Hello,

We are a toy brand and want a walking robot puppy for children from five years, who would like a pet before they can look after one. You would develop it and have it made for us under contract, 100,000 a year. The shelf price is about 25 dollars, so it may cost us no more than 7 dollars packed at the factory gate.

The puppy should walk forward on tables and hard floors, crossing half a metre in 20 seconds. It should also sit down and get up again, dance, bark, and light its eyes in two colours. It answers to a clap and to a stroke under the chin. There is no remote control. A child should be able to turn its head and set its ears, and they should stay where they are put. The tail should wag. It is to look soft and round, in white with a second colour that we can change each season without painting.

It has to fit a window box of 250 mm long, 140 mm wide and 225 mm high inside, standing up. With batteries it should weigh less than 400 g. It runs at 4.5 V on ordinary household cells, and one set should last two hours of play. Parents change the cells with a screwdriver; nothing may drop out and get lost when they do.

Children will pick it up by an ear, a leg or the tail, and will twist its legs while it walks. That must not break it. It must pass EN 71 and EN 62115, drop tests included.

The factory is an ordinary toy maker. It has plastic, rubber and die-casting machines, presses, sewing, printing and painting, electronics and long hand-assembly lines. Suppliers nearby do machining, wire, springs, sheet metal, motors and circuit boards.

Kind regards

---

**What the brief asks of the machine**

Half a metre in 20 s is 25 mm/s. At the 400 g limit the toy weighs 4 N, and that is the load when a child lifts it by one ear or by the tail. A twisted leg is worse: 10 N on a paw, 66 mm below its pivot, is 0.66 N m, so something must yield before the gears do. Seven dollars must also pay for board, speaker, motor and packing, so each extra motor or joint has to earn its place.

**A gait that cannot fall over**

Legs that lift clear of the floor need balance, and the big head stands over the shoulders. Driven wheels in the paws would need a shaft down every leg. I keep all four paws on the floor instead. Each has a 17 mm tyred roller that turns forward only, held by a pawl in an 18-tooth ratchet. When the legs rock, the paws that swing back grip and the others roll on.

The cranks have throws of 1.6 mm for the front legs and 2 mm for the hind ones, on 12.5 mm levers. The front rollers stand 28.3 mm ahead of their pivots and the hind ones 24.5 mm behind. The paws therefore rise by 28.3 × 1.6/12.5 = 3.6 mm and 24.5 × 2/12.5 = 3.9 mm, nearly the same. The whole side rises together, and the puppy waddles.

A front paw pushes 2 × 66 × 1.6/12.5 = 17 mm. The ratchet can lose one tooth, 3 mm at the tread. Two pushes a turn give about 28 mm.

**Sitting without knees**

Knees would let it fold its hind legs, but would add joints, links and shells to both. I swing the straight hind legs rearward instead. The walking motion reaches each hip through a rocker with equal arms. A second shaft shifts the rocker's pivot by 2 × 2.2 = 4.4 mm, which moves its far end by about 8.5 mm and the leg by about 40°. The body tilts about 12°, and the tail all but meets the floor.

**One motor, two directions**

A second motor for sitting would add 17 g, a gear train and a driver. One 130-size motor does both jobs: each of two equal wheels drives its shaft through a one-way dog clutch. Forward walks; backward sits or rises. Short bursts both ways make the dance.

A nine-tooth pinion and three identical compound gears of module 0.5 give 35/9 × (35/11)³ = 125:1. At 7,600 rpm the shaft turns at 61 rpm, about once a second. The motor's 0.7 mN m becomes 0.7 × 125 × 0.66 = 58 N mm.

- Walking: tyres that slip at a friction of 0.8 push with 3.2 N. On the hind legs that asks 3.2 × 66 × 2/12.5 = 34 N mm.
- Rising: 2 N on the hind paws, 38 mm behind the hips at mid lift, is 76 N mm. Through lever, rocker and crank this is 76/12.5 × 2 × 2.2 = 27 N mm.
- The detent that parks each shaft every half turn takes an estimated 11 N mm more, and the clutch that slips about 7; both are still to be tested.

That makes 52 and 45 N mm. Rising stays within 58. Walking passes one more pair of gears, which leaves about 52 and no margin, so it is to be tested. Up to its cut-off the motor gives 1.1 mN m, or about 82 N mm here, but turns more slowly; if that makes the puppy too slow, the motor needs a stronger winding. A cam switch on each shaft tells the controller where it stands, and the motor is cut off at 0.35 A.

**Legs that give way**

A rigid leg would pass 0.66 N m to the linkage as 53 N. Each leg therefore sits on three teeth of its hub, under a spring of 22 N, or 29 N when lifted. With 50° flanks at 5.1 mm radius and 11° of friction it slips at about 29 × 5.1 × tan 61° = 0.27 N m, which is 21 N at the lever; links and pins are reckoned for 24 N. The worst placed, the hub's 4 mm pin, is pulled 3.9 mm from its root and bends at 24 × 3.9/6.3 = 15 MPa, a quarter of acetal's yield. The teeth are unevenly spaced, so the leg clicks home in one place only.

**Cells, and where the weight goes**

Three cells give 4.5 V. AA cells would last longest, but they are 6 mm longer than AAA, and only 2.4 mm lies free between the battery box and the motor's housing, with the door's screw close in front. AAA it is. Motor and eyes draw about 0.25 A, so 0.8 Ah lasts some three hours. The cells lie low in the belly, and the motor sits behind them, against the head's weight.

The door hooks in with a tab. Its M2.5 screw runs through a short thread in the door and then hangs by its waist, so it cannot drop out. It enters a metal insert, which stands repeated use.

**Head, ears and tail**

The neck is a hollow post that turns 25° each way against a rubber ring. The ears swing 16° each way on smaller rings. The rings are meant to hold a pose without springs or adjustment. The tail hangs freely between two bearings 14 mm apart. Lifted by its tip, it loads each with 4 × 60/14 = 17 N.

Each eye is a clear lens over a black pupil, with a pale diffuser, a white reflector cup and a board with lamps of two colours. The microphone listens behind the tongue, and a copper foil inside the chin senses the stroke.

**Materials and tools for 100,000 a year**

At this volume moulds pay, and machined or printed pieces do not. Shells are ABS, 1.9 mm thick on torso, legs and head and 1.4 mm on ears and tail, coloured right through; the second colour has pieces of its own, so a new season needs no paint. Gears, cranks, links, hubs and rollers are acetal, which slides on itself and on steel with a little grease. Lenses are polycarbonate, tyres TPE.

Moulding asks for draft: 1.5° on the skins, 0.6° on bosses, and 3° where the mould's halves shut on each other at the seam. Battery contacts are stamped from steel and then nickel plated. The two crank shafts are headed from wire, with flats that time the cranks pressed on them. Motor, switches, speaker, microphone, gear pins, rings and screws are bought.

**Wires through a turning neck**

The main board sits in the head, near speaker, microphone and eyes. Eight wires come up from the torso through the neck, whose narrowest bore is 9 mm; their three plugs pass one by one. Sockets differ in series or ways, so leads cannot be swapped. Only the two eyes share a type, and they are wired alike. Legs and tail have no wires.

**Building and opening it**

The right cranks enter the gearbox from outside with their shafts; all else is laid in from the other side, and the lid closes it. The left cranks and the links then go on in plain view. Posts on the gearbox carry the leg hubs until the torso closes over them. Battery box, neck and tail are laid in before the second torso half, which traps them. The face goes on after its leads are plugged in, and then the legs, each on one screw. A leg can be changed without opening the body.

**Check against the brief**

- Box: met; about 220 × 125 × 200 mm, measured across the ears, in 250 × 140 × 225 mm.
- Mass: about 390 g by estimate: 350 g of pieces, 35 g of cells, and some 5 g of wires, plugs and components. That is only just under 400 g; to be weighed.
- Speed: 28 mm/s worked out without slip; to be tested.
- Sitting and rising: met in part. The rump sinks but stays off the floor. A question to you, then: does this pass as sitting, or is the rump to rest on the floor, which would take knees in the hind legs and a tail that curves upward from its root, and add to the cost? The model that follows has no knees and no such tail, and its moulds must wait for your answer.
- Dance, bark, eye colours, clap and chin stroke: provided for; sensitivity to be tested.
- Head and ears that stay put: friction to be tested. The tail has no drive and can wag only as the body moves, by up to 12° each way; whether the waddle swings it enough is to be tested.
- Second colour without paint: met.
- 4.5 V: met. Two hours: three by estimate; to be tested.
- Cell change: met; the door comes off whole, with its screw held in it.
- Lifting and twisting: legs slip at about 0.27 N m; ears and tail to be tested.
- EN 71, EN 62115 and drops: to be tested.
- Seven dollars: not costed; pieces, assembly and packing must be priced before moulds are ordered. One motor, no knees, three identical gears and steel contacts serve it.

Weak spots that I accept: the soles clear the floor by less than 2 mm, so carpet will stop it. The bearings are plain and unsealed, so sand and water must stay out.

design.py (build123d, millimetres) builds the pieces and their assembly, and ends with product, the parts list, where each made piece names the folder of its shop programs. Its other words: bodies: what moves as one, the first standing still; joins: how the copies of a body hold; joints: a tree, each at 0 in the pose drawn; holds_by: the pair that keeps a setting, or hand, or load; loops: pins that close a linkage; couples: gears, screws, belts and cables; followers: pushed along until they touch; rolls: how it runs on the floor; springs: their two ends; cables: drawn only; order: each copy with the way it comes from, and how far; show: about six seconds of the product at work; along: threaded on before the wire is fixed; yearly: how many are made in a year; spec: the ratings, loads, sizes and flows of such a product; turn: leaves its place by turning; drives: what moves each axis. Part 1 of 4:

FILE: design.py
"""Walking robot puppy toy. One motor walks it when it runs forward, and lowers its rump or raises it when it runs backward.

Its legs have no knees, so it sits by rolling its hind paws back until the tail all but meets the floor."""
import cmath
import math
from bisect import bisect
from functools import cache
from itertools import accumulate

from build123d import *

# The puppy looks toward -y, and +x is its left. Pieces that lie along its side are drawn with X toward the tail, Y up and Z to its left.
# Pieces of the head are drawn with X to its left, Y up and Z toward the nose.

# ---- Bought units: motor, cam switches, speaker and microphone
DC_MOTOR_D = 20.1  # can diameter
DC_MOTOR_FLATS = 15.1  # thickness over the can's flats
DC_MOTOR_BODY = 25  # length of the can and its end cap
DC_MOTOR_CAP = 5  # length of the end cap
DC_MOTOR_TABS = 3  # length of the terminals behind it
DC_MOTOR_SHAFT = 2  # shaft diameter, round
DC_MOTOR_SHAFT_L = 9  # shaft's end from the front
DC_MOTOR_BOSS = 6.1  # boss round the shaft, diameter
DC_MOTOR_BOSS_H = 1.6  # boss height
SUB_MICROSWITCH_L = 12.8  # case length
SUB_MICROSWITCH_H = 6.5  # case height
SUB_MICROSWITCH_T = 5.8  # case thickness
SUB_MICROSWITCH_BELOW = 1.5  # mounting holes above the case's foot
SUB_MICROSWITCH_PITCH = 6.5  # between the mounting holes
SUB_MICROSWITCH_HOLE = 2  # mounting hole
SUB_MICROSWITCH_PX = -1.5  # plunger from the middle, along x
SUB_MICROSWITCH_PD = 1.6  # plunger diameter
SUB_MICROSWITCH_TX = [-5.08, 0, 5.08]  # terminals along x
SUB_MICROSWITCH_TERM_W = 1.2  # terminal width
SUB_MICROSWITCH_TERM_L = 3.5  # terminal length
SUB_MICROSWITCH_TERM_T = 0.5  # terminal thickness
SUB_MICROSWITCH_FREE = 5.9  # actuator's top at rest, above the holes
SPEAKER_D = 28  # outside diameter
SPEAKER_H = 5  # depth over all
SPEAKER_RIM = 2  # width of the gasket on the rim
SPEAKER_RIM_H = 0.6  # gasket thickness
SPEAKER_TRAY = 2.6  # basket depth, rim to floor
SPEAKER_FLOOR = 22  # diameter of the basket's floor
SPEAKER_CUP = 13.5  # magnet cup diameter
SPEAKER_VENT = 2.2  # vents in the floor
ELECTRET_MIC_D = 6  # diameter of the can
ELECTRET_MIC_H = 2.7  # height of the can, without terminals and cloth (0.2)
ELECTRET_MIC_FELT = 4.4  # diameter of the dust cloth
ELECTRET_MIC_PORT = 0.8  # sound hole under the cloth
ELECTRET_MIC_PITCH = 2.2  # between the terminals
ELECTRET_MIC_PAD = 1.3  # solder pad
ELECTRET_MIC_PAD_T = 0.2  # how far the solder stands out behind

# ---- Mouldings and screws
WALL, LEG_WALL, THIN_WALL = 1.9, 1.9, 1.4
DRAFT, BOSS_DRAFT = 1.5, 0.6
SHUT_DRAFT = 3  # the edges of the notches in a seam lean so far, since the mould's halves shut on each other there
CORNER, UPRIGHT_CORNER = 0.7, 1.2  # inside radii where thin walls meet; outside they are a wall more
LIP_HIGH, LIP_INSET, LIP_PLAY = 1.2, 1, 0.1  # stepped seams
SCREW_D, HEAD_D, HEAD_HIGH, WASHER_HEAD_D = 2.3, 4.4, 1.9, 8
PILOT_D, CLEAR_D, BOSS_D, WELL_D, WELL_BOSS_D, WELL_FLOOR = 1.84, 2.6, 4.6, 4.7, 7.1, 1.6
RIB, LEAD = 1.2, 0.4  # ribs, and the lead-in of pins and bores
STEP_D, STEP_LONG, LINK_WASHER_D = 2.8, 9, 7  # the shoulder of a hub screw, the head of a link screw

# ---- Torso. A row is a section: a point of the lower outline, one of the upper, the half width, and how full it is (2 is an ellipse).
TORSO = ((58, 61.5, 58.5, 80, 27.5, 2.5), (51, 47.5, 47, 91.5, 28, 2.6), (30, 42, 30, 95.5, 28.5, 3.1), (15, 41, 17, 93, 28.5, 3.4), (1, 44, 7, 93.5, 27, 3.4),
         (-18.5, 41, 0, 95, 28.5, 3.5), (-40.5, 40.5, -3.5, 96, 28.5, 3.4), (-50, 52, -5.5, 97, 28.5, 3.3), (-50, 68, -7, 98, 28.5, 2.9), (-49, 80, -8, 98.5, 28.5, 2.4),
         (-48, 90, -10, 106, 27, 2.3))
TORSO_ENDS = (27, 0)  # the rump rounds off over 27; the neck end is open
COLLAR_ROW = 9  # the collar stands on this section
TORSO_SCREWS = ((-0.5, 90.2), (32, 88.5), (-42.5, 71.5), (-41, 56.5), (33, 48.6))
TORSO_PILOTS = (12, 12, 16, 14, 11)  # depths
SHOULDER, HIP = (-29, 66), (28.5, 66)
FLANK = 28.9  # the faces on which the legs turn
DOOR_FRONT, DOOR_REAR, DOOR_HALF, DOOR_PLAY = ((-46, 43), (-38, 52.5)), 26, 19, 0.2
DOOR_SCREW, DOOR_TAB, DOOR_RIBS = -34.6, (28.5, 44.6, 10), (-20, 6)  # the tab: tip, underside, width
CAPTIVE_D, CAPTIVE_LONG, CAPTIVE_THREAD, CAPTIVE_WAIST, CAPTIVE_HEAD = 2.5, 8, 3.2, 1.8, (5, 2)  # the door's M2.5 screw
DOOR_FLOOR, INSERT, INSERT_TOP = (44.8, 46.2), (3.5, 4), 53.2  # the threaded floor of its well, and its nut in the battery box

# ---- Legs, about their pivots. A row: a point of the front outline, one of the rear, then height and fullness of the outer and of the inner shell.
LEG_SEAM = 37
FRONT_LEG = ((-5.5, 17, 9, 17, 12.5, 2.3, 7.4, 4.6), (-15, 5.5, 17, 8, 14, 2.3, 7.4, 4.6), (-19.5, -7, 15, -10, 13.5, 2.4, 7.6, 4.2), (-18.5, -18.5, 5.5, -24, 11, 2.4, 8.5, 3.6),
             (-19, -28.5, -5.5, -33.5, 8.5, 2.6, 10, 3), (-27, -35.5, -12.5, -43.5, 8, 3, 11, 2.8), (-39.5, -41.5, -10.5, -52, 11, 3.1, 16.5, 2.7),
             (-45, -49.5, -17, -62.5, 11, 3.1, 17.5, 2.7), (-43, -58.5, -28.5, -66, 10, 2.9, 17.5, 2.8))
REAR_LEG = ((-12, 17, 6, 18.5, 14, 2.4, 7.4, 4.6), (-23, 3.5, 21, 8, 14.5, 2.3, 7.4, 4.6), (-17, -12.5, 28.5, -10, 12.5, 2.3, 7.4, 4.1), (-2.5, -24.5, 30, -23.5, 9.5, 2.4, 8, 3.5),
            (16.5, -31.5, 33.5, -33, 8, 2.6, 8.5, 2.9), (18, -43.5, 41.5, -41.5, 12, 2.9, 13, 2.8), (11, -53.5, 39.5, -53.5, 13, 2.8, 16, 2.7), (17, -65, 28.5, -64.5, 12, 2.6, 15.5, 2.7))
# rows, lengths over which the outer and the inner shell round off at top and paw, shin screw, centre of the roller, and the way from the pivot to the hub's pin
LEGS = {"front": (FRONT_LEG, (19, 12), (7.5, 13), (-11.5, -30.5), (-28.3, -57.5), 105), "rear": (REAR_LEG, (18.5, 14), (8, 14), (19, -24), (24.5, -57.5), 63)}
ROLLER_D, TYRE_BORE, TYRE_Z, TREAD_RIDGE = 17, 13, (-6.5, -0.5), 0.5
ROLLER_Z, SOLE_SLOT = (-7.2, 3.4), {"front": 7.4, "rear": 10.2}
RATCHET_TEETH, RATCHET_TIP, RATCHET_ROOT = 18, 5, 4.2
PAWL_PIVOT, PAWL_PIN, PAWL_Z = (6.6, 9), 2, (0.8, 3.2)  # from the roller's centre
PAWL = ((-7.3, -4.83), (-5, -3.5), (0.8, -1.9), (-1.1, 1.7), (-7.5, -3.7))  # its arm, from the nose round to its back
PAWL_LIFT, PAWL_STOP_D = 14, 2.2  # a tooth lifts it 5 degrees; a peg stops it long before it could fall over
AXLE_D = 5
# A spring under the hub screw presses each leg onto three teeth of its hub. A forced leg lifts off them at about 0.3 N m, a fifth of
# what pins and links bear and four times what walking asks, and clicks home again in one place only.
LEG_TEETH, LEG_TOOTH = (0, 135, -135), (1.4, 0.9, 50)  # from the hub's lever; crest, height and flank
LEG_SPRING = (4.5, 0.7, 9.5, 5)  # outside, wire, free length, coils: 22 N seated, 29 N lifted

# ---- Tail
TAIL = ((47.5, 77, 48.5, 84.5, 4.2, 2.2), (56, 74, 58.5, 84.5, 4.3, 2.2), (63, 70, 69, 77, 4.5, 2.2), (66.5, 56, 76, 64.5, 5, 2.2), (76, 41, 82, 53, 5.5, 2.2),
        (91, 32, 92, 48.5, 6.5, 2.2), (105, 35.5, 98.5, 53, 6.5, 2.2), (112.5, 49, 103.5, 58, 5, 2.2), (110.5, 60, 107, 61.5, 3.5, 2.2))
TAIL_ENDS, TAIL_SCREW, TAIL_PEG, TAIL_JOINT = (4, 6.5), (97.5, 41.5), (70.8, 61.5), 2.2
TAIL_ROOT, TAIL_LEAN, TAIL_WAG, TAIL_SOLID = (50.8, 79.5), 6, 12, 8  # it is solid so far from its pivot
TAIL_PIN, TAIL_BARREL, TAIL_SEATS, TAIL_STUBS = 5.6, 7.8, (-6, 5.3), (-9, 7.6)
HOOD_AT, HOOD_LEAN, HOOD_R, HOOD_HIGH, HOOD_MOUTH = (47.1, 86.8), 15, 9.6, 4.4, 14  # the tail mount
HOOD_PEG, HOOD_PEG_D, HOOD_SHELF = (-8.6, 0), 4.2, (-8.5, 0.3, 2.3)  # the peg lies ahead of the pivot, in a shelf: front, rear, thickness

# ---- Head: a skull with brow, jaw, cheeks, muzzle and lip blended in. Each is a centre and three half axes.
HEAD_CENTRE, HEAD_TILT = (0, -44.5, 149), 7
SKULL, SKULL_BACK = ((0, 0.5, 0), (48.5, 50.5, 44)), 49.5
BROW, JAW, CHEEK = ((0, 18, 14), (38.5, 28, 28.5)), ((0, -19, 15), (38, 28, 39)), ((23.5, -14, 20.5), (21.5, 21.5, 21.5))
MUZZLE, UPPER_LIP = ((0, -10.5, 38.5), (17.5, 11.5, 21.5)), ((0, -16, 42), (18, 10.5, 16))
SMILE_Y, SMILE_HALF, SMILE_SAG, SMILE_DEEP = -22.3, 22, 2.2, 1.1
NOSE_CENTRE, NOSE_SLANT, NOSE_HIGH = (0, -10, 57.2), 8, 4.4
NOSE = ((0, 6.3), (6.5, 5.4), (10.8, 1), (7.5, -4.4), (0, -7.2))  # half outlines
TONGUE_CENTRE, TONGUE_SLANT = (0, -23.2, 54.6), -36
TONGUE = ((0, 2.6), (3.4, 2.2), (5.7, 1.2), (3.6, -1.8), (0, -3.2))
SNOUT_SEAT, MIC_PORT = 47, 2  # the microphone's hole
EYE_CENTRE, EYE_SLANT, EYE_ROLL, EYE_R, EYE_BULGE = (27.5, 7.5, 31), 40, 14, 16.5, 3
PUPIL, GLINTS = (0.3, 1.8, 13), ((-3, 11, 2.1), (2.5, -6.5, 1.5))  # x, y and radius; light pipes through the pupil
LENS_WALL, LENS_RIM, PUPIL_WALL, LENS_FLANGE = 1.4, 1.1, 1.1, 1.5
LENS_SEAT, LENS_BACK, DIFFUSER_BACK = -1.6, -2.8, -3.8
CUP_FLOOR, CUP_EARS, CUP_WINDOW = -19, 22, (10, 20)
HEAD_SCREWS = ((29, 34), (-29, 34), (26.5, -34), (-26.5, -34))
WELL_LAND, WELL_RELIEF = 0.5, 1.4  # where a well runs out of the dome, a relief set so far outward ends its rim in a land
CHIN_PAD, CHIN_SLANT, FOIL, FOIL_CORNER = (0, -45.2, 16), 9, (16, 14, 0.3), 2
SPEAKER_SEAT, GRILLE_PITCH, GRILLE_HOLE = -43.5, 4.8, 2.8
BOARD, BOARD_AT, BOARD_HOLES = (56, 42, 1.6), (0, 2, -20), ((-24, -17), (24, -17), (-24, 17), (24, 17))
# Sockets on the main board: place, series and ways. No two are alike but the eyes', which have the same pin-out
SOCKETS = {"battery": (-12.4, -16, "PH", 2), "motor": (-4, -16.2, "EH", 2), "cams": (5.2, -16.5, "ZH", 4), "switch": (14.4, -16.2, "XH", 2), "microphone": (-23, -6, "PicoBlade", 2),
           "touch": (22.5, -5, "PicoBlade", 3), "right eye": (-11, 16, "PH", 3), "speaker": (0, 16, "ZH", 2), "left eye": (11, 16, "PH", 3)}
SOCKET_SERIES = {"PH": (2, 6), "EH": (2.5, 6), "XH": (2.5, 7), "ZH": (1.5, 4.5), "PicoBlade": (1.25, 4.2)}  # of JST and Molex: pitch and height
EYE_PADS, WIRE = -8.2, 0.9
EYE_BOARD, EYE_PAD_PITCH = (12, 2 * CUP_EARS + 7, 1), 3
BOARD_CORNER, EYE_BOARD_CORNER, EYE_BOARD_HOLES = 2, 4.5, ((0, CUP_EARS), (0, -CUP_EARS))
SWITCH_ANGLE, SWITCH_R, SWITCH_Z = -42, 38.6, -6.5
SWITCH, SWITCH_LEVER, SWITCH_TRAVEL = (12.7, 6.9, 6.4), (3.8, 3.8, 7), 4

# ---- Ears. A row: rear and front outline, then the outer and the inner shell.
EAR = ((7.5, 45.5, -4, 45.5, 7, 2.3, 16, 2.3), (18, 38.5, -16, 38.5, 8, 2.3, 16, 2.3), (21.5, 24, -18.5, 24, 8, 2.2, 11, 2.3), (24, 8, -18.5, 8, 8.5, 2.2, 3, 2.8),
       (24, -8, -16.5, -8, 8.5, 2.2, 3.5, 3), (21, -18.5, -12.5, -18.5, 7, 2.1, 3.5, 3), (11.5, -25, -4.5, -25, 6, 2.1, 3.5, 3))
EAR_ENDS, EAR_SEAM = (13.5, 15.5), (54, 8, 11, 5)  # the seam stands 54 out at height 8, and curls in above and below
EAR_RISE, EAR_SEAT, EAR_DISH, EAR_POSE, EAR_SWING = 37, 49.7, (50.4, 44), 12, 16
EAR_COLLAR, EAR_STOP, EAR_LUG = 7, 7.5, (6, 2.6)  # a lug below the pivot ends the swing: width and thickness
EAR_PEG, EAR_PEG_END, EAR_BEARING, EAR_DOWELS = 5, 45.3, 46.5, ((-8, 12), (14, 12), (3, -10))

# ---- Neck, measured along its axis from the head's centre
NECK_LEAN, NECK_TURN, NECK_POSE, NECK_D = 16, 25, -2, 19
COLLAR_TOP, COLLAR_TOP_R, COLLAR_BULGE, COLLAR_LUG = -50.6, 14.2, 1.2, (4, 3.2)  # its lugs, inset and diameter
NECK_SHOULDER, NECK_SHOULDER_D, COLLAR_LEDGE = (-54.2, -52.7), 23, -55.4
SHELF, SHELF_SPAN, NECK_WAIST, NECK_FOOT = (-65.5, -63.8), (-14, 11.5), 13, 15.6
APRON = -41, -39.4, 83.2  # the web under the shelf: front, back and top
NECK_LUG = 6, 9, 2.6  # it ends the turn: width, reach and height
NECK_PLATE = (12.2, -43, -40, -17, 5.5)  # half width, underside, top, rear and front edge in the head
CHANNEL_WALL, CHANNEL_LIP = 2.5, 3  # of the head's channels, beside and over that plate; they take a hand's push on the head
RING_CORD = 1.5  # friction rings of neck and ears

# ---- Battery bay for three IEC R03 (AAA) cells, 10.5 across at most and 43.3 to 44.5 long
CELL_D, CELL_LONG, CELL_PITCH, CELL_Z = 10.3, 44.3, 11, 52.2
BAY_FRONT, BAY_REAR, BAY_HALF, BAY_RIM, BAY_TOP = -30, 18.9, 16.8, 47.9, 57.8
BAY_TABS, BAY_TAB = (-20, 2), (6, 1.5, 21.2)  # where; width, thickness, reach
STRIP, CONTACT_WIDE, TAB_WIDE, TAB_LONG = 0.3, 9.8, 3.4, {"tag": 3, "bridge": 1.4}  # a tab goes through the roof, and is bent over by so much
CONTACT_LOW, CONTACT_GRIP, CONTACT_LIP = 3.2, 2.6, (0.7, 1.3)  # its reach under the cell's axis; how far its grooves reach from the roof; their lips' overlap and height

# ---- Drive: gears, clutches and linkage
MODULE, SHIFT, BACKLASH = 0.5, 0.3, 0.08
MOTOR_TEETH, PINION_TEETH, WHEEL_TEETH = 9, 11, 35
STAGE = MODULE * (PINION_TEETH + WHEEL_TEETH) / 2
RATIO = WHEEL_TEETH / MOTOR_TEETH * (WHEEL_TEETH / PINION_TEETH) ** 3  # 125 : 1
SHAFT_Z = 73
SIT_AT, WALK_AT = (0, SHAFT_Z), (-MODULE * (WHEEL_TEETH - 0.5), SHAFT_Z)
GEARS_AT = tuple((SIT_AT[0] + k * STAGE, SHAFT_Z) for k in (3, 2, 1))  # from the motor on
MOTOR_AT = (GEARS_AT[0][0], SHAFT_Z - MODULE * (MOTOR_TEETH + WHEEL_TEETH) / 2)
PINION_LONG = 6.2  # it is pressed on flush with the shaft's end, and passes the bore for the motor's boss
GEAR_FOOT, GEAR_STEP, PINION_WIDE, WHEEL_WIDE, GEAR_LONG = 7.6, 2.9, 3.3, 2.3, 5.9
GEAR_PIN, GEAR_PIN_LONG, GEAR_PIN_SUNK = 2, 14, (7, 5, 5)  # each is shut in between blind holes
GEAR_SEATS = tuple(GEAR_FOOT - k * GEAR_STEP - 0.2 for k in range(3))
PRESS = 0.05  # of acetal on steel; its bores are formed on ground pins to 0.02
CASE_R, CASE_HALF, CASE_FACE, CASE_SPLIT, CASE_BOSS = 9.7, 14, 16, 7.5, 12.5  # the inner links slide on its faces
CASE_SCREWS, CASE_LUGS, LUG_PEG = ((-34.8, 59.2), (9, 86.6), (48.8, 62)), ((-40, 64.2), (19, 87.3)), 3
LUG_SOCKETS = 21, 16  # how far they are cored out
SHAFT_D, SHAFT_HALF, SHAFT_FLAT, SOCKET_LONG, JOURNAL = 3, 14.3, 1, 6, 7  # round, with a flat at each end that times its crank
SPLINES, SPLINE_ROOT = (2, 2.8), 2.5  # two unequal grooves along each right crank's sleeve, so that dog and cam go on in one way only
CLUTCH_WHEEL_Z, DOG_D, DOG_TEETH, DOG_TOOTH, DOG_LONG = (1.5, 4.3), 11.4, 6, (1.8, 3.4, 1), 3.2  # a tooth: width, ramp, height
DOG_TONGUE, DOG_TONGUE_D = 2, 7.3  # the dog's keys run on so far behind it, inside its spring
CAM_R, CAM_LOBE, CAM_LONG, LOBE = 4.9, 5.6, 4, (185, 29)  # the lobe closes its switch for half a turn: from and to, measured from the plunger
DETENT = (0.6, 0.7, 20)  # a ridge: crest, height, and the slope that it climbs when driven; its back is square
CAM_TURNS, SENSE_AHEAD, SENSE_PRESSED, SENSE_Z = {"walk": 180, "sit": 120}, 6, 0.7, -13.3  # each switch lies a little ahead of the narrow groove
CLUTCH_SPRING, CELL_SPRING = (8.8, 0.6, 8.3, 3), (4, 0.4, 7.2, 4)  # outside, wire, free length, coils
# The throws lift a front and a hind paw by the same amount, so that all four stay on the floor, and the weight keeps the links' play taken up
WALK_THROW, ECCENTRIC_THROW, SIT_THROW, LEVER, ROCKER_ARM, ROCKER_LEAN = 1.6, 2, 2.2, 12.5, 8.2, 66
LINK_PIN, CRANK_PIN, ECCENTRIC, LINK_WIDE, EYE_WALL = 4, 4.6, 7.6, 4.6, 1.1
CRANK_Z, LINK_Z, ROCKER_Z, LEVER_Z = 15.6, (16.1, 18.4), (18.6, 20.8), (21.1, 23.1)
RUN, PLAY = 0.2, 0.15  # of running fits, and of those in the legs' linkage
HUB_D, HUB_FLANGE, SPIGOT_D, HUB_POST = 13, 15.6, 8, (4.2, 25.5)  # a post on the gearbox carries each hub until the torso closes: diameter and reach
LEVER_TIP = LINK_PIN / 2 + 1.1
LEVER_TAPER = math.degrees(math.asin((HUB_FLANGE / 2 - LEVER_TIP) / LEVER))
LEG_STOPS = {"front": (-11.5, 13), "rear": (-13, 56.5)}  # three degrees beyond the strokes, clear of the links' play


# ======== Plain features

def polar(r, degrees, about=(0, 0)):
    return about[0] + r * math.cos(math.radians(degrees)), about[1] + r * math.sin(math.radians(degrees))


def heading(a, b):
    return math.degrees(math.atan2(b[1] - a[1], b[0] - a[0]))


def post(at, d, z0, z1, draft=0.0):
    """A round boss or hole, d across at z0, that widens by the draft on its way to z1."""
    way = Plane((*at, z0), x_dir=(1, 0, 0), z_dir=(0, 0, z1 - z0))
    long = abs(z1 - z0)
    return Solid.make_cone(d / 2, d / 2 + long * math.tan(math.radians(draft)), long, way) if draft else Solid.make_cylinder(d / 2, long, way)


def block(xs, ys, z0, z1, draft=0.0):
    """A rib or slot over xs and ys at z0, that widens by the draft on its way to z1."""
    (x0, x1), (y0, y1), grow = sorted(xs), sorted(ys), abs(z1 - z0) * math.tan(math.radians(draft))
    if not draft:
        return Solid.make_box(x1 - x0, y1 - y0, abs(z1 - z0), Plane((x0, y0, min(z0, z1))))
    return Solid.make_loft([Wire.make_polygon([(x0 - g, y0 - g, z), (x1 + g, y0 - g, z), (x1 + g, y1 + g, z), (x0 - g, y1 + g, z)]) for g, z in ((0, z0), (grow, z1))], True)


def wing(ys, zs, x0, x1, draft):
    """A block that lies along X: over ys and zs at x0, it widens by the draft on its way to x1."""
    return Rot(0, 90, 0) * block((-zs[1], -zs[0]), ys, x0, x1, draft)


def slab(ys, zs, reach):
    """A plate that reaches so far to both sides, and is thickest where the mould parts."""
    one_side = wing(ys, zs, reach, 0, BOSS_DRAFT)
    return one_side.fuse(one_side.mirror(Plane.YZ))


def peg(at, d, z0, z1, draft=0.0, lead=LEAD):
    """A post with a chamfered tip at z1."""
    neck = z1 - math.copysign(lead, z1 - z0)
    return post(at, d, z0, neck, draft).fuse(post(at, d + 2 * abs(neck - z0) * math.tan(math.radians(draft)), neck, z1, -45))


def mouth(at, d, z, lead):
    """The chamfer of a hole that opens at z; lead points into the hole."""
    return post(at, d - 0.2, z + lead + math.copysign(0.1, lead), z - math.copysign(0.02, lead), 45)


def pilot(at, z0, z1):
    """The hole for a tapping screw that enters at z0."""
    return post(at, PILOT_D, z0, z1, -0.55)


def coil(d, wire, long):
    """A coil spring as fitted."""
    with BuildPart() as spring:
        with BuildSketch():
            Circle(d / 2)
            Circle(d / 2 - wire, mode=Mode.SUBTRACT)
        extrude(amount=long)
    return spring.part


def loop(points):
    return Wire([Edge.make_spline([Vector(p) for p in points], periodic=True, parameters=list(range(len(points) + 1)))])


def less(shape, tools):
    """The shape without the tools, taken off one after another."""
    for tool in tools:
        shape = shape.cut(tool)
    return shape


def evenly(points, count, step):
    """count points at even steps along a run of points (tuples); step(a, b) measures it."""
    run = [0, *accumulate(step(a, b) for a, b in zip(points, points[1:]))]
    spots = [(min(bisect(run, s := run[-1] * k / (count - 1)), len(points) - 1), s) for k in range(count)]
    return [tuple(a + (b - a) * (s - run[i - 1]) / (run[i] - run[i - 1]) for a, b in zip(points[i - 1], points[i])) for i, s in spots]


# ======== Half shells of torso, legs, tail and ears, lofted through their rows

def row_at(rows, t, closed):
    """The section at row number t, on a cubic spline that the rows guide. Round a closed end the two outlines run into each other."""
    turned = lambda r: (*r[2:4], *r[:2], *r[4:])
    rows = [turned(rows[1]), turned(rows[0]), *rows, *([turned(rows[-1]), turned(rows[-2])] if closed else [[2 * a - b for a, b in zip(rows[-1], rows[-2])]])]
    k = min(int(t + 1), len(rows) - 4)
    u = t + 1 - k
    weights = (1 - u) ** 3, 3 * u ** 3 - 6 * u * u + 4, -3 * u ** 3 + 3 * u * u + 3 * u + 1, u ** 3
    r = [sum(w * v for w, v in zip(weights, column)) / 6 for column in zip(*rows[k:k + 4])]
    return complex(*r[:2]), complex(*r[2:4]), r[4], r[5]


@cache
def stations(rows, ends, wall=0.0, seam=None, count=44):
    """Sections at even steps, a wall's thickness inside the skin: both outline points, height, fullness, and the lean that drafts the ends."""
    last, closed = len(rows) - (0.5 if ends[1] else 1), bool(ends[1])
    fine = [[row_at(rows, -0.5 + (last + 0.5) * k / 600 + d, closed) for d in (0, 1e-4)] for k in range(601)]
    (a, b, *_), (a_on, *_) = fine[300]
    inward = math.copysign(1, ((b - a) / (a_on - a)).imag) * 1j * wall
    fine = [(p[0] + inward * (q[0] - p[0]) / abs(q[0] - p[0]), p[1] - inward * (q[1] - p[1]) / abs(q[1] - p[1]), *p[2:]) for p, q in fine]
    spine = [(a + b) / 2 for a, b, *_ in fine]
    run = [0, *accumulate(abs(q - p) for p, q in zip(spine, spine[1:]))]
    crown = [r[2] + (seam(m.imag) if seam else 0) for r, m in zip(fine, spine)]
    out = []
    for k, (a, b, high, n) in enumerate(fine):
        i, j = max(k - 20, 0), min(k + 20, 600)
        high -= wall * math.hypot(1, (crown[j] - crown[i]) / (run[j] - run[i]) * (1 if seam else 0.5))
        lean = 0
        for depth, s, way in ((ends[0], run[k], 1), (ends[1], run[-1] - run[k], -1)):
            if depth and s < depth - wall:
                high *= (1 - (1 - s / (depth - wall)) ** n) ** (1 / n)
                lean += way * (1 - s / (depth - wall)) * (spine[j] - spine[i]) / abs(spine[j] - spine[i])
        if abs(b - a) > 1.0:
            out.append((a, b, high, n, lean * math.tan(math.radians(DRAFT))))
    return evenly(out, count, lambda p, q: math.hypot(abs(q[0] - p[0]), abs(q[1] - p[1]), 1.4 * (q[2] - p[2])))


def arch(a, b, high, n, lean=0, count=16):
    """Points over a section from a to b, as (place in the side view, height)."""
    middle, half, out = (a + b) / 2, abs(a - b) / 2, []
    for k in range(count + 1):
        c, s = math.cos(math.pi * k / count), abs(math.sin(math.pi * k / count))
        r = (abs(c) ** n + s ** n) ** (-1 / n)
        z = high * r * s
        out.append((middle + (a - middle) * r * c * (1 - z * math.tan(math.radians(DRAFT)) / half) + lean * z, z))
    return out


@cache
def pillow(rows, ends, wall=0.0, seam=None, below=0.0):
    """One half of a limb above its seam. With a wall, the room inside it, which reaches below the seam."""
    wires = []
    for a, b, high, n, lean in stations(rows, ends, wall, seam):
        base = (seam(a.imag) if seam else 0) - below
        points = [Vector(p.real, p.imag, base + z) for p, z in arch(a, b, high + below, n, lean)]
        across = (b - a) / abs(b - a) * math.tan(math.radians(DRAFT))
        speed = (high + below) * math.pi / (len(points) - 1)
        ways = [Vector((across + way * lean).real, (across + way * lean).imag, way) * speed for way in (1, -1)]
        wires.append(Wire([Edge.make_spline(points, ways, parameters=list(range(len(points))), scale=False), Edge.make_line(points[0], points[-1])]))
    return Solid.make_loft(wires)


def seam_face(rows, ends, inset):
    """The outline of a flat seam, drawn in by inset."""
    sections = stations(rows, ends, inset, None, 70)
    points = [Vector(p.real, p.imag) for p in [s[0] for s in sections[::-1]] + [s[1] for s in sections]]
    return Face(Wire([Edge.make_spline(points, periodic=True)] if ends[1] else [Edge.make_spline(points), Edge.make_line(points[-1], points[0])]))


def half(rows, inner):
    return tuple((*r[:4], *(r[6:8] if inner else r[4:6])) for r in rows)


def screw_well(at, floor, top, clear=CLEAR_D):
    """What a screw in a well takes out of a shell: the well, and the hole through its floor."""
    return [post(at, WELL_D, floor + WELL_FLOOR, top, BOSS_DRAFT), post(at, clear, floor - 1, floor + WELL_FLOOR + 1)]


# ======== The head's skin

def blend(a, b, radius):
    """The nearer of two surfaces, with a fillet where they meet."""
    return min(a, b) - (max(radius - abs(a - b), 0) / radius) ** 3 * radius / 6


def ease(t):
    t = min(max(t, 0), 1)
    return t * t * (3 - 2 * t)


def off_egg(p, centre, axes):
    q = [(a - c) / r for a, c, r in zip(p, centre, axes)]
    k = math.hypot(*q)
    return k * (k - 1) / max(math.hypot(*(a / r for a, r in zip(q, axes))), 1e-9)


EYE_AXIS = (*polar(math.sin(math.radians(EYE_SLANT)), EYE_ROLL), math.cos(math.radians(EYE_SLANT)))


def off_head(x, y, z):
    """How far a point lies outside the head."""
    p = x, y, z = abs(x), y, z
    d = off_egg(p, SKULL[0], SKULL[1] if z > 0 else (*SKULL[1][:2], SKULL_BACK))
    for egg, radius in ((BROW, 8), (JAW, 8), (CHEEK, 10)):
        d = blend(d, off_egg(p, *egg), radius)
    # The eye's socket: a dish, steeper and crisper under the brow, with a flat floor for the lens
    q = [a - c for a, c in zip(p, EYE_CENTRE)]
    high = sum(a * e for a, e in zip(q, EYE_AXIS))
    out, up = math.sqrt(max(sum(a * a for a in q) - high * high, 0)), min(max(q[1], -25), 25)
    d = -blend(-d, (0.075 + 0.0006 * up) * max(out - EYE_R + 1, 0) ** 2 - high, 6.5 - up / 16)
    d = blend(d, blend(off_egg(p, *MUZZLE), off_egg(p, *UPPER_LIP), 6), 12)
    d += (high - d) * ease((EYE_R + 9 - out) / 9) * ease((high + 20) / 10)
    # The smile: the jaw steps back under the lip, and a dimple ends it
    under = SMILE_Y - SMILE_SAG * math.sin(math.pi * min(x / SMILE_HALF, 1)) ** 2 + 1.5 * (x / SMILE_HALF) ** 2 - y
    step = ease(under / 4 + 0.5) * math.exp(-(under / 7) ** 2) * ease((SMILE_HALF + 5 - x) / 9)
    d += SMILE_DEEP * ease((z - 25) / 10) * (step + 0.5 * math.exp(-((x - SMILE_HALF + 1.5) ** 2 + (under - 1) ** 2) / 10))
    return -blend(-d, nose_seat(y) - z, 2)


def nose_seat(y):
    return NOSE_CENTRE[2] - math.tan(math.radians(NOSE_SLANT)) * (y - NOSE_CENTRE[1])


@cache
def head_grid(way):
    """Lines over the face (way 1) or the back of the head (-1, drawn as seen from behind), from the seam to the pole; they keep their draft."""
    pole, lines, rings, tip = (NOSE_CENTRE[1], 140, 48, 3.5) if way > 0 else (0, 40, 20, 1)
    grid = []
    for k in range(lines // 2 + 1):
        c, s = polar(1, 360 * k / lines - 90)
        line = []
        for j in range(71):
            out, up = polar(1, (90 - tip) * j / 70)
            near, far = 30, 70
            for _ in range(17):
                r = (near + far) / 2
                near, far = (r, far) if off_head(r * out * c, pole + r * out * s, way * r * up) < 0 else (near, r)
            widest = line[-1][0] - max(r * up - line[-1][1], 0) * math.tan(math.radians(DRAFT)) if line else r
            line.append((min(r * out, widest), r * up))
        line = evenly(line, rings, lambda p, q: math.dist(p, q) * (1 + (way > 0) * p[1] / 60))
        grid.append([Vector(r * c, pole + r * s, z) for r, z in line])
    return grid + [[Vector(-p.X, p.Y, p.Z) for p in line] for line in grid[-2:0:-1]]


@cache
def head_rings(way, wall=0.0):
    grid = head_grid(way)
    rings = []
    for j in range(len(grid[0])):
        ring = []
        for k, line in enumerate(grid):
            normal = (grid[(k + 1) % len(grid)][j] - grid[k - 1][j]).cross(line[min(j + 1, len(line) - 1)] - line[max(j - 1, 0)]).normalized()
            p = line[j] - normal * wall
            ring.append(Vector(p.X, p.Y, 0) if j == 0 else p)
        rings.append(ring)
    top = (lambda y: nose_seat(y) - wall) if way > 0 else (lambda y: rings[-1][len(grid) // 4].Z)
    return rings[:-1] + [[Vector(p.X, p.Y, top(p.Y)) for p in rings[-1]]]


@cache
def head_half(way, wall=0.0):
    """The face or the back of the head as a solid. With a wall, the room inside it, which reaches below the seam."""
    rings = head_rings(way, wall)
    skirt = [[p + (p - Vector(0, 0, 0)).normalized() * 0.06 - Vector(0, 0, 2.4) for p in rings[0]]] if wall else []
    return Solid.make_loft([loop(ring) for ring in skirt + rings])


def head_seam_face(inset):
    return Face(loop(head_rings(1, inset)[0]))


# ======== Frames

SIDE = Plane.YZ.location
NECK = Location(HEAD_CENTRE, (NECK_LEAN, 0, 0))
NECK_IN_SIDE, NECK_IN_HEAD = SIDE.inverse() * NECK, Rot(NECK_LEAN - 90 - HEAD_TILT, 0, 0)
TURNED_NECK = NECK * Rot(0, 0, NECK_POSE)
HEAD = TURNED_NECK * NECK_IN_HEAD.inverse()
TAIL_IN_SIDE = Location((*TAIL_ROOT, 0), (0, 0, -TAIL_LEAN)) * Rot(-90, 0, 0)  # Z along the tail's pivot, X rearward
HOOD_IN_SIDE = Location((*HOOD_AT, 0), (0, 0, -HOOD_LEAN)) * Rot(-90, 0, 0)  # at the foot of the tail mount's dome
HOOD_IN_TAIL = TAIL_IN_SIDE.inverse() * HOOD_IN_SIDE
EAR_FRAME = HEAD * Rot(0, 90, 0)
EAR_AXIS = Vector(0, *polar(1, EAR_RISE)[::-1])
EAR_PIVOT = Plane((0, 0, 0), x_dir=(1, 0, 0), z_dir=EAR_AXIS).location  # in the ear's frame
EAR_PIVOTS = [Plane((0, 0, 0), x_dir=(0, 0, 1), z_dir=(*polar(1, a), 0)).location for a in (EAR_RISE, 180 - EAR_RISE)]  # in the head's frame
EYES = [Location((s * EYE_CENTRE[0], *EYE_CENTRE[1:]), (0, 0, a)) for s, a in ((1, EYE_ROLL), (-1, 180 - EYE_ROLL))]  # Z along the mould's pull
EYE_PLANE = Rot(0, EYE_SLANT, 0)  # Z along the eye's own axis
SWITCH_AT = Rot(0, 0, SWITCH_ANGLE) * Location((SWITCH_R, 0, SWITCH_Z), (0, 90, 0))
CHIN = Location(CHIN_PAD, (-90 - CHIN_SLANT, 0, 0))
UPPER = block((-200, 200), (-200, 200), 0, 200)  # all that lies above a seam


# ======== Torso

COLLAR_FRONT, COLLAR_REAR, COLLAR_HALF, COLLAR_FULL = row_at(TORSO, COLLAR_ROW, False)
COLLAR_SEAT = Location((COLLAR_FRONT.real, COLLAR_FRONT.imag, 0), (0, 0, math.degrees(cmath.phase(COLLAR_REAR - COLLAR_FRONT))))
OVER_SEAT = COLLAR_SEAT * Rot(BOSS_DRAFT, 0, 0) * block((-10, 70), (0, 30), -5, 35)


def door_outline(play, z0, z1):
    """The door's edges seen from the side, with that play. They lean in from the seam to the flank."""
    (y0, low), (y1, top) = DOOR_FRONT
    corners = lambda p: ((y0 - p, low + p), (y1 - p, top + p), (DOOR_REAR + p, top + p), (DOOR_REAR + p, low - 10 - p), (y0 - p, low - 10 - p))
    return Solid.make_loft([Wire.make_polygon([(*p, z) for p in corners(play + (DOOR_HALF / 2 - z) * math.tan(math.radians(SHUT_DRAFT)))]) for z in (z0, z1)], True)


def hood(grow=0.0):
    """The dome of the tail mount."""
    arc = Edge.make_ellipse(HOOD_R + grow, HOOD_HIGH + grow, Plane.XZ, 6, 87)
    foot, top = sorted((arc @ 0, arc @ 1), key=lambda p: p.Z)
    low = -0.5 * (grow < 0)
    corners = top, Vector(0, 0, top.Z), Vector(0, 0, low), Vector(foot.X + 0.22 * (foot.Z - low), 0, low), foot
    return Solid.revolve(Face(Wire([arc, *(Edge.make_line(a, b) for a, b in zip(corners, corners[1:]))])), 360, Axis.Z)


HOOD_PEG_Z = (HOOD_IN_TAIL.position.Z - 2.2, HOOD_IN_TAIL.position.Z + 1)  # through the shelf, along the tail's pivot


def torso_notches():
    """Openings that run in from the seam: for the door, the tail and its mount."""
    slot = TAIL_IN_SIDE * Rot(90, 0, 0) * block((-TAIL_BARREL / 2 - 0.05, 15), (TAIL_SEATS[0] + 0.3, 8), 6.3, -3, SHUT_DRAFT)
    opening = post((0, 0), HOOD_MOUTH, 1, 10) & Rot(0, 0, -90) * wing((-HOOD_R, HOOD_R), (0, 8), HOOD_R, -HOOD_R, SHUT_DRAFT)
    return [door_outline(DOOR_PLAY, -3, DOOR_HALF + DOOR_PLAY), HOOD_IN_SIDE * hood(0.15), HOOD_IN_SIDE * opening,
            slot & HOOD_IN_SIDE * Rot(90, 0, 0) * block((-30, 30), (-30, 0.1), 7, -4, SHUT_DRAFT)]

def torso_half(right):
    """The left half has the lip and the pilot holes, the right one the rebate and the screw wells."""
    top = FLANK + 1
    in_neck, under = NECK_IN_SIDE * Rot(0, 90, 0), (SHELF[0], SHELF[0] - NECK_LUG[2] - 1)
    ramp = in_neck * Pos(-SHELF[0] - 0.6, 0, 0) * Rot(0, 17, 0) * block((0, 2), (-NECK_LUG[1] - 1, NECK_FOOT / 2 + 0.5), -1, 3)  # draws the neck's foot down, against its friction ring
    seats = [(TAIL_IN_SIDE, (-TAIL_PIN / 2 - 1.3, 9), (TAIL_STUBS[0], TAIL_SEATS[0] - 0.2)), (HOOD_IN_SIDE, HOOD_SHELF[:2], (-0.3 - HOOD_SHELF[2], -0.3))]
    shelves = [(in_neck * block((-SHELF[1], -SHELF[0]), SHELF_SPAN, 0, top, BOSS_DRAFT)).cut(ramp),  # ribs that reach from the seam to the wall
               *(frame * Rot(90, 0, 0) * block(xs, ys, 0, top, BOSS_DRAFT) for frame, xs, ys in seats)]
    stop = complex(NECK_LUG[0] / 2, -NECK_LUG[1]) * cmath.rect(1, math.radians(NECK_TURN))  # the corner of the neck's lug at the end of the turn
    swept = NECK_IN_SIDE * Rot(0, 0, NECK_TURN) * block((-NECK_D, NECK_LUG[0] / 2 + 0.05), (-NECK_D, 0), *under), NECK_IN_SIDE * post((0, 0), NECK_FOOT + 0.5, *under)
    shelves.append(less(in_neck * block((-SHELF[0] - 0.5, -SHELF[0] + NECK_LUG[2]), (stop.imag - 0.3, stop.imag + 1.7), stop.real - 1.5, top, BOSS_DRAFT), swept))
    shelves += [in_neck * block((-SHELF[1] - 4.5, -SHELF[1] + 0.5), (SHELF_SPAN[1] - 0.3 - THIN_WALL, SHELF_SPAN[1] - 0.3), 0, top, BOSS_DRAFT),  # a flange behind stiffens the neck's shelf,
                block(APRON[:2], (TORSO_SCREWS[2][1], APRON[2]), LIP_HIGH + LIP_PLAY, top, BOSS_DRAFT)]  # and a web ties its front edge to the chest's screw
    bosses = [post(p, WELL_BOSS_D - 0.6 * (k == 0), LIP_HIGH, top, BOSS_DRAFT) if right else post(p, BOSS_D, -3, top, BOSS_DRAFT) for k, p in enumerate(TORSO_SCREWS)]  # the first clears the rocker
    bosses += [block((x - 1.5, x + 1.5), (y, y + 10), LIP_HIGH + LIP_PLAY, top, BOSS_DRAFT) for x, y in TORSO_SCREWS[:2]]  # webs to the back
    sleeves = [post(p, HUB_D + 3.8, LEVER_Z[1] + RUN, top, BOSS_DRAFT) for p in (SHOULDER, HIP)]
    stops = [Location((*p, 0), LEGS[leg][5] + angle) * Location((LEVER, 0, 0), -s * LEVER_TAPER) * block((-2, -0.2), (s * (LEVER_TIP + 0.05), s * (LEVER_TIP + 7.5)), LEVER_Z[0] + RUN, top, BOSS_DRAFT)
             for leg, p in (("front", SHOULDER), ("rear", HIP)) for s, angle in zip((-1, 1), LEG_STOPS[leg])]  # for the hubs' levers
    lug_face = CASE_SPLIT + WELL_FLOOR + 0.1
    sockets = [post(p, LUG_PEG + 2.4, lug_face, top, BOSS_DRAFT) for p in CASE_LUGS]  # they carry the gearbox
    wide, thick, reach = BAY_TAB
    pockets = [block((y - wide / 2 - 1.3, y + wide / 2 + 1.3), (CELL_Z - 1.3, CELL_Z + thick + 1.3), DOOR_HALF + 0.5, top, BOSS_DRAFT) for y in BAY_TABS]
    room = pillow(TORSO, TORSO_ENDS, WALL, None, 2.0)
    if right:
        room = room.fuse(Solid.extrude(seam_face(TORSO, TORSO_ENDS, LIP_INSET - LIP_PLAY).moved(Pos(0, 0, -1)), (0, 0, 1 + LIP_HIGH + LIP_PLAY)))
    with BuildPart() as shell:
        add(pillow(TORSO, TORSO_ENDS))
        if not right:
            extrude(seam_face(TORSO, TORSO_ENDS, LIP_INSET), LIP_HIGH, dir=(0, 0, -1))
        add([post(p, HUB_D + 5, FLANK, FLANK - 3, 10) for p in (SHOULDER, HIP)])
        add(less(room, shelves + bosses + sleeves + stops + sockets + pockets), mode=Mode.SUBTRACT)
        add(OVER_SEAT, mode=Mode.SUBTRACT)
        for notch in torso_notches():
            add(notch, mode=Mode.SUBTRACT)
        for p in (SHOULDER, HIP):
            add([post(p, HUB_D + PLAY, FLANK + 0.1, LEVER_Z[0], BOSS_DRAFT), mouth(p, HUB_D + PLAY, LEVER_Z[1] + RUN, LEAD)], mode=Mode.SUBTRACT)
        add([NECK_IN_SIDE * post((0, 0), NECK_WAIST + RUN, SHELF[0] - 1, SHELF[1] + 1), TAIL_IN_SIDE * post((0, 0), TAIL_PIN + RUN, TAIL_STUBS[0] - 0.5, 0),
             TAIL_IN_SIDE * post(HOOD_PEG, HOOD_PEG_D + 0.15, HOOD_PEG_Z[0] - 0.5, HOOD_PEG_Z[1])], mode=Mode.SUBTRACT)
        for p, deep in zip(CASE_LUGS, LUG_SOCKETS):
            add([post(p, LUG_PEG + 0.15, lug_face, deep, -BOSS_DRAFT), mouth(p, LUG_PEG + 0.15, lug_face, LEAD)], mode=Mode.SUBTRACT)
        for y in BAY_TABS:
            xs, ys = (y - wide / 2 - 0.1, y + wide / 2 + 0.1), (CELL_Z - 0.1, CELL_Z + thick + 0.1)
            add([block(xs, ys, DOOR_HALF, reach + 0.3), block(xs, ys, DOOR_HALF + 0.5 + LEAD, DOOR_HALF + 0.45, 45)], mode=Mode.SUBTRACT)
        for p, depth in zip(TORSO_SCREWS, TORSO_PILOTS):
            add(screw_well(p, LIP_HIGH, top) if right else pilot(p, -LIP_HIGH, depth), mode=Mode.SUBTRACT)
        if not right:  # the lip makes way for the other half's shelves
            for frame, (x0, x1), (y0, y1) in seats:
                add(frame * Rot(90, 0, 0) * block((x0 - 0.2, x1 + 3), (y0 - 0.2, y1 + 0.5), 0.02, -3), mode=Mode.SUBTRACT)
    return shell.part


def make_torso_left():
    return torso_half(False)


def make_torso_right():
    return mirror(torso_half(True), Plane.XY)


def door_panel(wall=0.0):
    """The belly between the door's edges, from the skin (or a wall's depth under it) inward."""
    side = pillow(TORSO, TORSO_ENDS, wall) & door_outline(2 * bool(wall), -1, DOOR_HALF + 2 * bool(wall))
    return side.fuse(side.mirror(Plane.XY))


DOOR_WELL = Location((DOOR_SCREW, 0, 0), (-90, 0, 0))  # Z points up


def make_battery_door(hole=CAPTIVE_D):
    """Its screw runs through a short thread, and then hangs there by its waist, so that it can't be lost."""
    tip, under, wide = DOOR_TAB
    inside = [DOOR_WELL * post((0, 0), CAPTIVE_HEAD[0] + 2.6, BAY_RIM, 40, DRAFT), block((DOOR_REAR - 2.5, DOOR_REAR + 1), (under - 4, under + THIN_WALL), -wide / 2, wide / 2)]
    inside += [Rot(90, 0, 0) * block((y - RIB / 2, y + RIB / 2), (-BAY_HALF + 2, BAY_HALF - 2), -CELL_Z + CELL_D / 2 + 0.2, -38, BOSS_DRAFT) for y in DOOR_RIBS]  # they hold the cells up
    with BuildPart() as door:
        add(door_panel())
        add(less(door_panel(WALL), inside), mode=Mode.SUBTRACT)
        add(block((DOOR_REAR - 1, tip), (under, under + THIN_WALL), -wide / 2, wide / 2))
        add([DOOR_WELL * cut for cut in (post((0, 0), CAPTIVE_HEAD[0] + 0.3, DOOR_FLOOR[0], 40, BOSS_DRAFT), post((0, 0), hole, 40, BAY_RIM),
                                         post((0, 0), CAPTIVE_D + 0.4, DOOR_FLOOR[1], BAY_RIM + 1, BOSS_DRAFT))], mode=Mode.SUBTRACT)
    return door.part


BAY_ROOF, CONTACT_STOP = BAY_TOP + THIN_WALL, CORNER + 0.1
CONTACT_PLACES = {"tag": ((-CELL_PITCH, BAY_FRONT), (CELL_PITCH, BAY_REAR)), "bridge": ((-CELL_PITCH / 2, BAY_REAR), (CELL_PITCH / 2, BAY_FRONT))}


def make_battery_box():
    wide, thick, reach = BAY_TAB
    middle, long, boss = (BAY_FRONT + BAY_REAR) / 2, BAY_REAR - BAY_FRONT, (0, DOOR_SCREW)
    room = block((-BAY_HALF, BAY_HALF), (BAY_FRONT, BAY_REAR), BAY_TOP, BAY_RIM - 1, BOSS_DRAFT)
    room = room.fillet(CORNER, room.edges() - room.faces().sort_by(Axis.Z)[0].edges())
    # The contacts slide in between posts and behind their lips, up to a stop below the roof's radius
    gap, (lap, lip) = CELL_PITCH - CONTACT_WIDE, CONTACT_LIP
    guides = [block((x - across / 2, x + across / 2), (y + way * start, y + way * lip), BAY_ROOF, BAY_TOP - deep)
              for y, way in ((BAY_FRONT, 1), (BAY_REAR, -1)) for x in (-1.5 * CELL_PITCH, -way * CELL_PITCH / 2, 1.5 * CELL_PITCH)
              for across, start, deep in ((gap - RUN, -1, CONTACT_GRIP), (gap + 2 * lap, STRIP + 0.05, CONTACT_GRIP), (gap + 2 * lap, -1, CONTACT_STOP))]
    with BuildPart() as box:
        with BuildSketch(Plane.XY.offset(CELL_Z)) as outline:
            with Locations((0, middle)):
                RectangleRounded(2 * (BAY_HALF + THIN_WALL), long + 2 * THIN_WALL, CORNER + THIN_WALL + 0.3)
        extrude(outline.sketch, BAY_ROOF - CELL_Z, taper=1)
        fillet(box.edges().group_by(Axis.Z)[-1], CORNER + THIN_WALL)
        extrude(outline.sketch, CELL_Z - BAY_RIM, dir=(0, 0, -1), taper=1)
        for x, y in sum(CONTACT_PLACES.values(), ()):  # square shoulders, over which the contacts' tabs are bent
            out = math.copysign(THIN_WALL - 0.2, y - middle)
            add(block((x - TAB_WIDE / 2 - 0.6, x + TAB_WIDE / 2 + 0.6), (y - out, y + out), BAY_ROOF, BAY_TOP - CORNER, BOSS_DRAFT))
        add([post(boss, 2 * INSERT[0] + 0.2, CELL_Z, z, -1) for z in (BAY_RIM, INSERT_TOP)])
        add([block((-reach, reach), (y - wide / 2, y + wide / 2), CELL_Z, CELL_Z + thick) for y in BAY_TABS])
        add(less(room, guides), mode=Mode.SUBTRACT)
        for y in DOOR_RIBS:  # saddles for the cells
            saddle = block((-BAY_HALF - 0.2, BAY_HALF + 0.2), (y - RIB / 2, y + RIB / 2), CELL_Z + 2, BAY_TOP, BOSS_DRAFT)
            add(less(saddle, [Rot(90, 0, 0) * post((k * CELL_PITCH, CELL_Z), CELL_D + 0.3, -y - RIB, RIB - y) for k in (-1, 0, 1)]))
        for x, y in sum(CONTACT_PLACES.values(), ()):  # slots for their tabs, with room for the bend
            xs, ys = (x - TAB_WIDE / 2 - 0.2, x + TAB_WIDE / 2 + 0.2), (y, y + math.copysign(1, middle - y))
            add([block(xs, ys, BAY_TOP - 1, BAY_ROOF + 1), block(xs, ys, BAY_ROOF - 0.2, BAY_ROOF + 0.1, 45)], mode=Mode.SUBTRACT)
        add([post(boss, INSERT[0], INSERT_TOP - INSERT[1], INSERT_TOP), post(boss, CAPTIVE_D + 0.3, BAY_RIM, INSERT_TOP), mouth(boss, CAPTIVE_D + 0.3, BAY_RIM, LEAD)], mode=Mode.SUBTRACT)
    return box.part


CONTACT_TOP, TAB_BEND, TAG_HOLE = BAY_TOP - CONTACT_STOP - CELL_Z, BAY_ROOF - CELL_Z - STRIP, 1.2  # the tab bends from here on, at a radius of one thickness
CELL_GAP = BAY_REAR - BAY_FRONT - 2 * STRIP - CELL_LONG
CONTACT_HALF = {"tag": CONTACT_WIDE / 2, "bridge": (CELL_PITCH + CONTACT_WIDE) / 2}


def contact_outline(which, end):
    """A contact in the flat, with X down the bay's wall, up to that end of its tab."""
    edge = (CONTACT_LOW, CONTACT_HALF[which]), (-CONTACT_TOP, CONTACT_HALF[which]), (-CONTACT_TOP, TAB_WIDE / 2), (end, TAB_WIDE / 2)
    return [*edge, *((x, -y) for x, y in edge[::-1])]


def contact(which):
    """Its tab is bent over the box's wall after fitting, so that no cell can drag it out."""
    with BuildPart() as strip:
        with BuildSketch():
            Polygon(*contact_outline(which, -TAB_BEND), align=None)
        extrude(amount=STRIP)
        revolve(strip.faces().sort_by(Axis.X)[0], Axis((-TAB_BEND, 0, -STRIP), (0, -1, 0)), 90)
        add(block((-TAB_BEND - 2 * STRIP, -TAB_BEND - STRIP), (-TAB_WIDE / 2, TAB_WIDE / 2), -STRIP, -TAB_LONG[which]))
        if which == "tag":
            add(Location((-TAB_BEND, 0, TAG_HOLE - TAB_LONG[which]), (0, 90, 0)) * post((0, 0), TAG_HOLE, 0, -1), mode=Mode.SUBTRACT)
    return strip.part


def make_bridge_contact():  # joins one cell's plus to the next one's minus
    return contact("bridge")


def make_tag_contact():
    return contact("tag")


def make_cell_spring():
    return coil(*CELL_SPRING[:2], CELL_GAP)


# ======== Legs

LEG_FACE = LEG_SEAM - FLANK - RUN  # from the seam to the ring that bears on the torso
HUB_FACE, SPIGOT_END = FLANK + 0.1, LEG_SEAM - 0.4  # the leg seats on the flanks of the hub's teeth, just clear of this face
HUB_SCREW_HEAD = SPIGOT_END + STEP_LONG - LEG_SEAM
LEG_SPRING_FITTED = HUB_SCREW_HEAD - WELL_FLOOR


def leg_teeth(reach, more=0.0):
    """The teeth on a hub's face, out to that radius. With more, the notches for them: as wide, and so much deeper."""
    crest, high, flank = LEG_TOOTH
    wide = lambda z: crest / 2 + (high - z) / math.tan(math.radians(flank))
    section = [(SPIGOT_D / 2 - 1, s * wide(z), z) for s, z in ((-1, -0.1), (1, -0.1), (1, high + more), (-1, high + more))]
    tooth = Solid.extrude(Face(Wire.make_polygon(section)), (reach, 0, 0)) & post((0, 0), 2 * reach, -1, 2, -DRAFT)
    return [Rot(0, 0, angle) * tooth for angle in LEG_TEETH]


def make_leg_spring():
    return coil(*LEG_SPRING[:2], LEG_SPRING_FITTED)


def pawl_pivot(roller):
    return roller[0] + PAWL_PIVOT[0], roller[1] + PAWL_PIVOT[1]


def pawl_stop(roller):
    """Where the peg stands that the back of the lifted pawl meets."""
    root, tip = complex(*PAWL[3]), complex(*PAWL[4])
    spot = (root + 0.7 * (tip - root) - 1j * (tip - root) / abs(tip - root) * (PAWL_STOP_D / 2 + 0.03)) * cmath.rect(1, -math.radians(PAWL_LIFT)) + complex(*pawl_pivot(roller))
    return spot.real, spot.imag


def roller_slot(leg, depth):
    """The opening in the sole, from the seam to depth. Its ends lean, and those of both shells meet at the seam."""
    x, y = LEGS[leg][4]
    reach = SOLE_SLOT[leg] - depth * math.tan(math.radians(SHUT_DRAFT))
    return [block((x - reach, x + reach), (y - 10, y - 1.6), depth, -2, SHUT_DRAFT), Location((x, y, 0), 90) * post((0, 0), ROLLER_D + 1, depth, -2, SHUT_DRAFT)]


@cache
def leg_outer(leg):
    rows, ends, _, shin, roller, _ = LEGS[leg]
    rows, top, pawl = half(rows, False), 20, pawl_pivot(roller)
    room = pillow(rows, ends, LEG_WALL, None, 2.0).fuse(Solid.extrude(seam_face(rows, ends, LIP_INSET - LIP_PLAY).moved(Pos(0, 0, -1)), (0, 0, 1 + LIP_HIGH + LIP_PLAY)))
    bosses = [post((0, 0), WELL_BOSS_D, 0, top, BOSS_DRAFT), post(shin, BOSS_D, 0, top, BOSS_DRAFT), post(roller, AXLE_D + 1.4, ROLLER_Z[1] + RUN, top, BOSS_DRAFT), post(pawl, 3.6, PAWL_Z[1] + RUN, top, BOSS_DRAFT),
              post(pawl_stop(roller), PAWL_STOP_D, PAWL_Z[0], top, BOSS_DRAFT)]
    bosses += [Rot(0, 0, a) * block((-SPIGOT_D / 2 - 1.4, SPIGOT_D / 2 + 1.4), (-0.5, 0.5), 0, top, BOSS_DRAFT) for a in (0, 90)]  # they pass the spring's force to the inner shell
    with BuildPart() as shell:
        add(pillow(rows, ends))
        add(less(room, bosses), mode=Mode.SUBTRACT)
        add([*roller_slot(leg, RUN + LIP_HIGH), post(roller, 2 * RATCHET_TIP + 0.6, 0, ROLLER_Z[1] + RUN)], mode=Mode.SUBTRACT)
        add([peg(roller, AXLE_D, ROLLER_Z[1] + 1, ROLLER_Z[0] - RUN, -BOSS_DRAFT), peg(pawl, PAWL_PIN, PAWL_Z[1] + 1, PAWL_Z[0] - 0.1, -BOSS_DRAFT, 0.3)])
        add([*screw_well((0, 0), 0, top, STEP_D + RUN), pilot(shin, 0, 7), pilot(roller, ROLLER_Z[0] - RUN, 7.5)], mode=Mode.SUBTRACT)
    return shell.part


@cache
def leg_inner(leg):
    rows, _, ends, shin, roller, lever = LEGS[leg]
    rows, top, floor = half(rows, True), 20, RUN - ROLLER_Z[0]
    bosses = [post((0, 0), SPIGOT_D + 3.4, 0, top, BOSS_DRAFT), post(shin, WELL_BOSS_D, 0, top, BOSS_DRAFT), post(roller, WELL_BOSS_D, floor, top, BOSS_DRAFT), post(pawl_pivot(roller), 3.4, RUN - PAWL_Z[0], top, BOSS_DRAFT)]
    with BuildPart() as shell:
        add(pillow(rows, ends))
        extrude(seam_face(rows, ends, LIP_INSET), LIP_HIGH, dir=(0, 0, -1))
        add(post((0, 0), HUB_D + 4.4, LEG_FACE, LEG_FACE - 1.8, 10))
        add(less(pillow(rows, ends, LEG_WALL, None, 2.0), bosses), mode=Mode.SUBTRACT)
        add(roller_slot(leg, floor), mode=Mode.SUBTRACT)
        add([post((0, 0), SPIGOT_D + PLAY, LEG_FACE + 0.1, -1, -BOSS_DRAFT), mouth((0, 0), SPIGOT_D + PLAY, LEG_FACE, -0.3), *screw_well(shin, 0, top), *screw_well(roller, floor, top)], mode=Mode.SUBTRACT)
        add([Location((0, 0, LEG_SEAM - HUB_FACE), lever) * Rot(180, 0, 0) * notch for notch in leg_teeth(HUB_D / 2 + 0.1, 0.15)], mode=Mode.SUBTRACT)
    return shell.part


def make_front_leg_outer_left():
    return leg_outer("front")


def make_front_leg_outer_right():
    return mirror(leg_outer("front"), Plane.XY)


def make_front_leg_inner_left():
    return mirror(leg_inner("front"), Plane.XY)


def make_front_leg_inner_right():
    return leg_inner("front")


def make_rear_leg_outer_left():
    return leg_outer("rear")


def make_rear_leg_outer_right():
    return mirror(leg_outer("rear"), Plane.XY)


def make_rear_leg_inner_left():
    return mirror(leg_inner("rear"), Plane.XY)


def make_rear_leg_inner_right():
    return leg_inner("rear")


def make_roller_left():  # the ratchet lets it roll forward only
    pitch = 360 / RATCHET_TEETH
    with BuildPart() as roller:
        with BuildSketch(Plane.XY.offset(ROLLER_Z[0])):
            Circle(TYRE_BORE / 2)
        extrude(amount=TYRE_Z[1] - ROLLER_Z[0])
        with BuildSketch(Plane.XY.offset(TYRE_Z[1])):
            Circle(TYRE_BORE / 2 + 1)
        extrude(amount=1)
        with BuildSketch(Plane.XY.offset(TYRE_Z[1] + 1)):
            Polygon(*[polar(r, pitch * k) for k in range(RATCHET_TEETH) for r in (RATCHET_ROOT, RATCHET_TIP)], align=None)
        extrude(amount=ROLLER_Z[1] - TYRE_Z[1] - 1)
        add(post((0, 0), TYRE_BORE - 2.6, ROLLER_Z[0], TYRE_Z[1] - 1, -1).cut(post((0, 0), AXLE_D + 2.4, ROLLER_Z[0], TYRE_Z[1], 1)), mode=Mode.SUBTRACT)
        add(post((0, 0), AXLE_D + RUN, ROLLER_Z[1], ROLLER_Z[0], -BOSS_DRAFT), mode=Mode.SUBTRACT)
    return roller.part


def make_roller_right():
    return mirror(make_roller_left(), Plane.XY)


def make_tyre():
    wide, r = TYRE_Z[1] - TYRE_Z[0], ROLLER_D / 2
    with BuildPart() as tyre:
        with BuildSketch(Plane.XZ):
            with BuildLine():
                Polyline((r - TREAD_RIDGE, 1.2), (r - TREAD_RIDGE - 0.1, wide / 2), (TYRE_BORE / 2 - 0.2, wide / 2), (TYRE_BORE / 2 - 0.2, -wide / 2), (r - TREAD_RIDGE - 0.1, -wide / 2), (r - TREAD_RIDGE, -1.2))
                ThreePointArc((r - TREAD_RIDGE, -1.2), (r, 0), (r - TREAD_RIDGE, 1.2))
            make_face()
        revolve(axis=Axis.Z)
    return tyre.part


def make_pawl():  # falls into the roller's ratchet by its weight, and back from its stop peg when the puppy is set on its feet
    with BuildPart() as pawl:
        with BuildSketch():
            Circle(PAWL_PIN / 2 + 1.1)
            Polygon(*PAWL, align=None)
            Circle(PAWL_PIN / 2 + 0.1, mode=Mode.SUBTRACT)
        extrude(amount=(PAWL_Z[1] - PAWL_Z[0]) / 2, both=True)
    return pawl.part
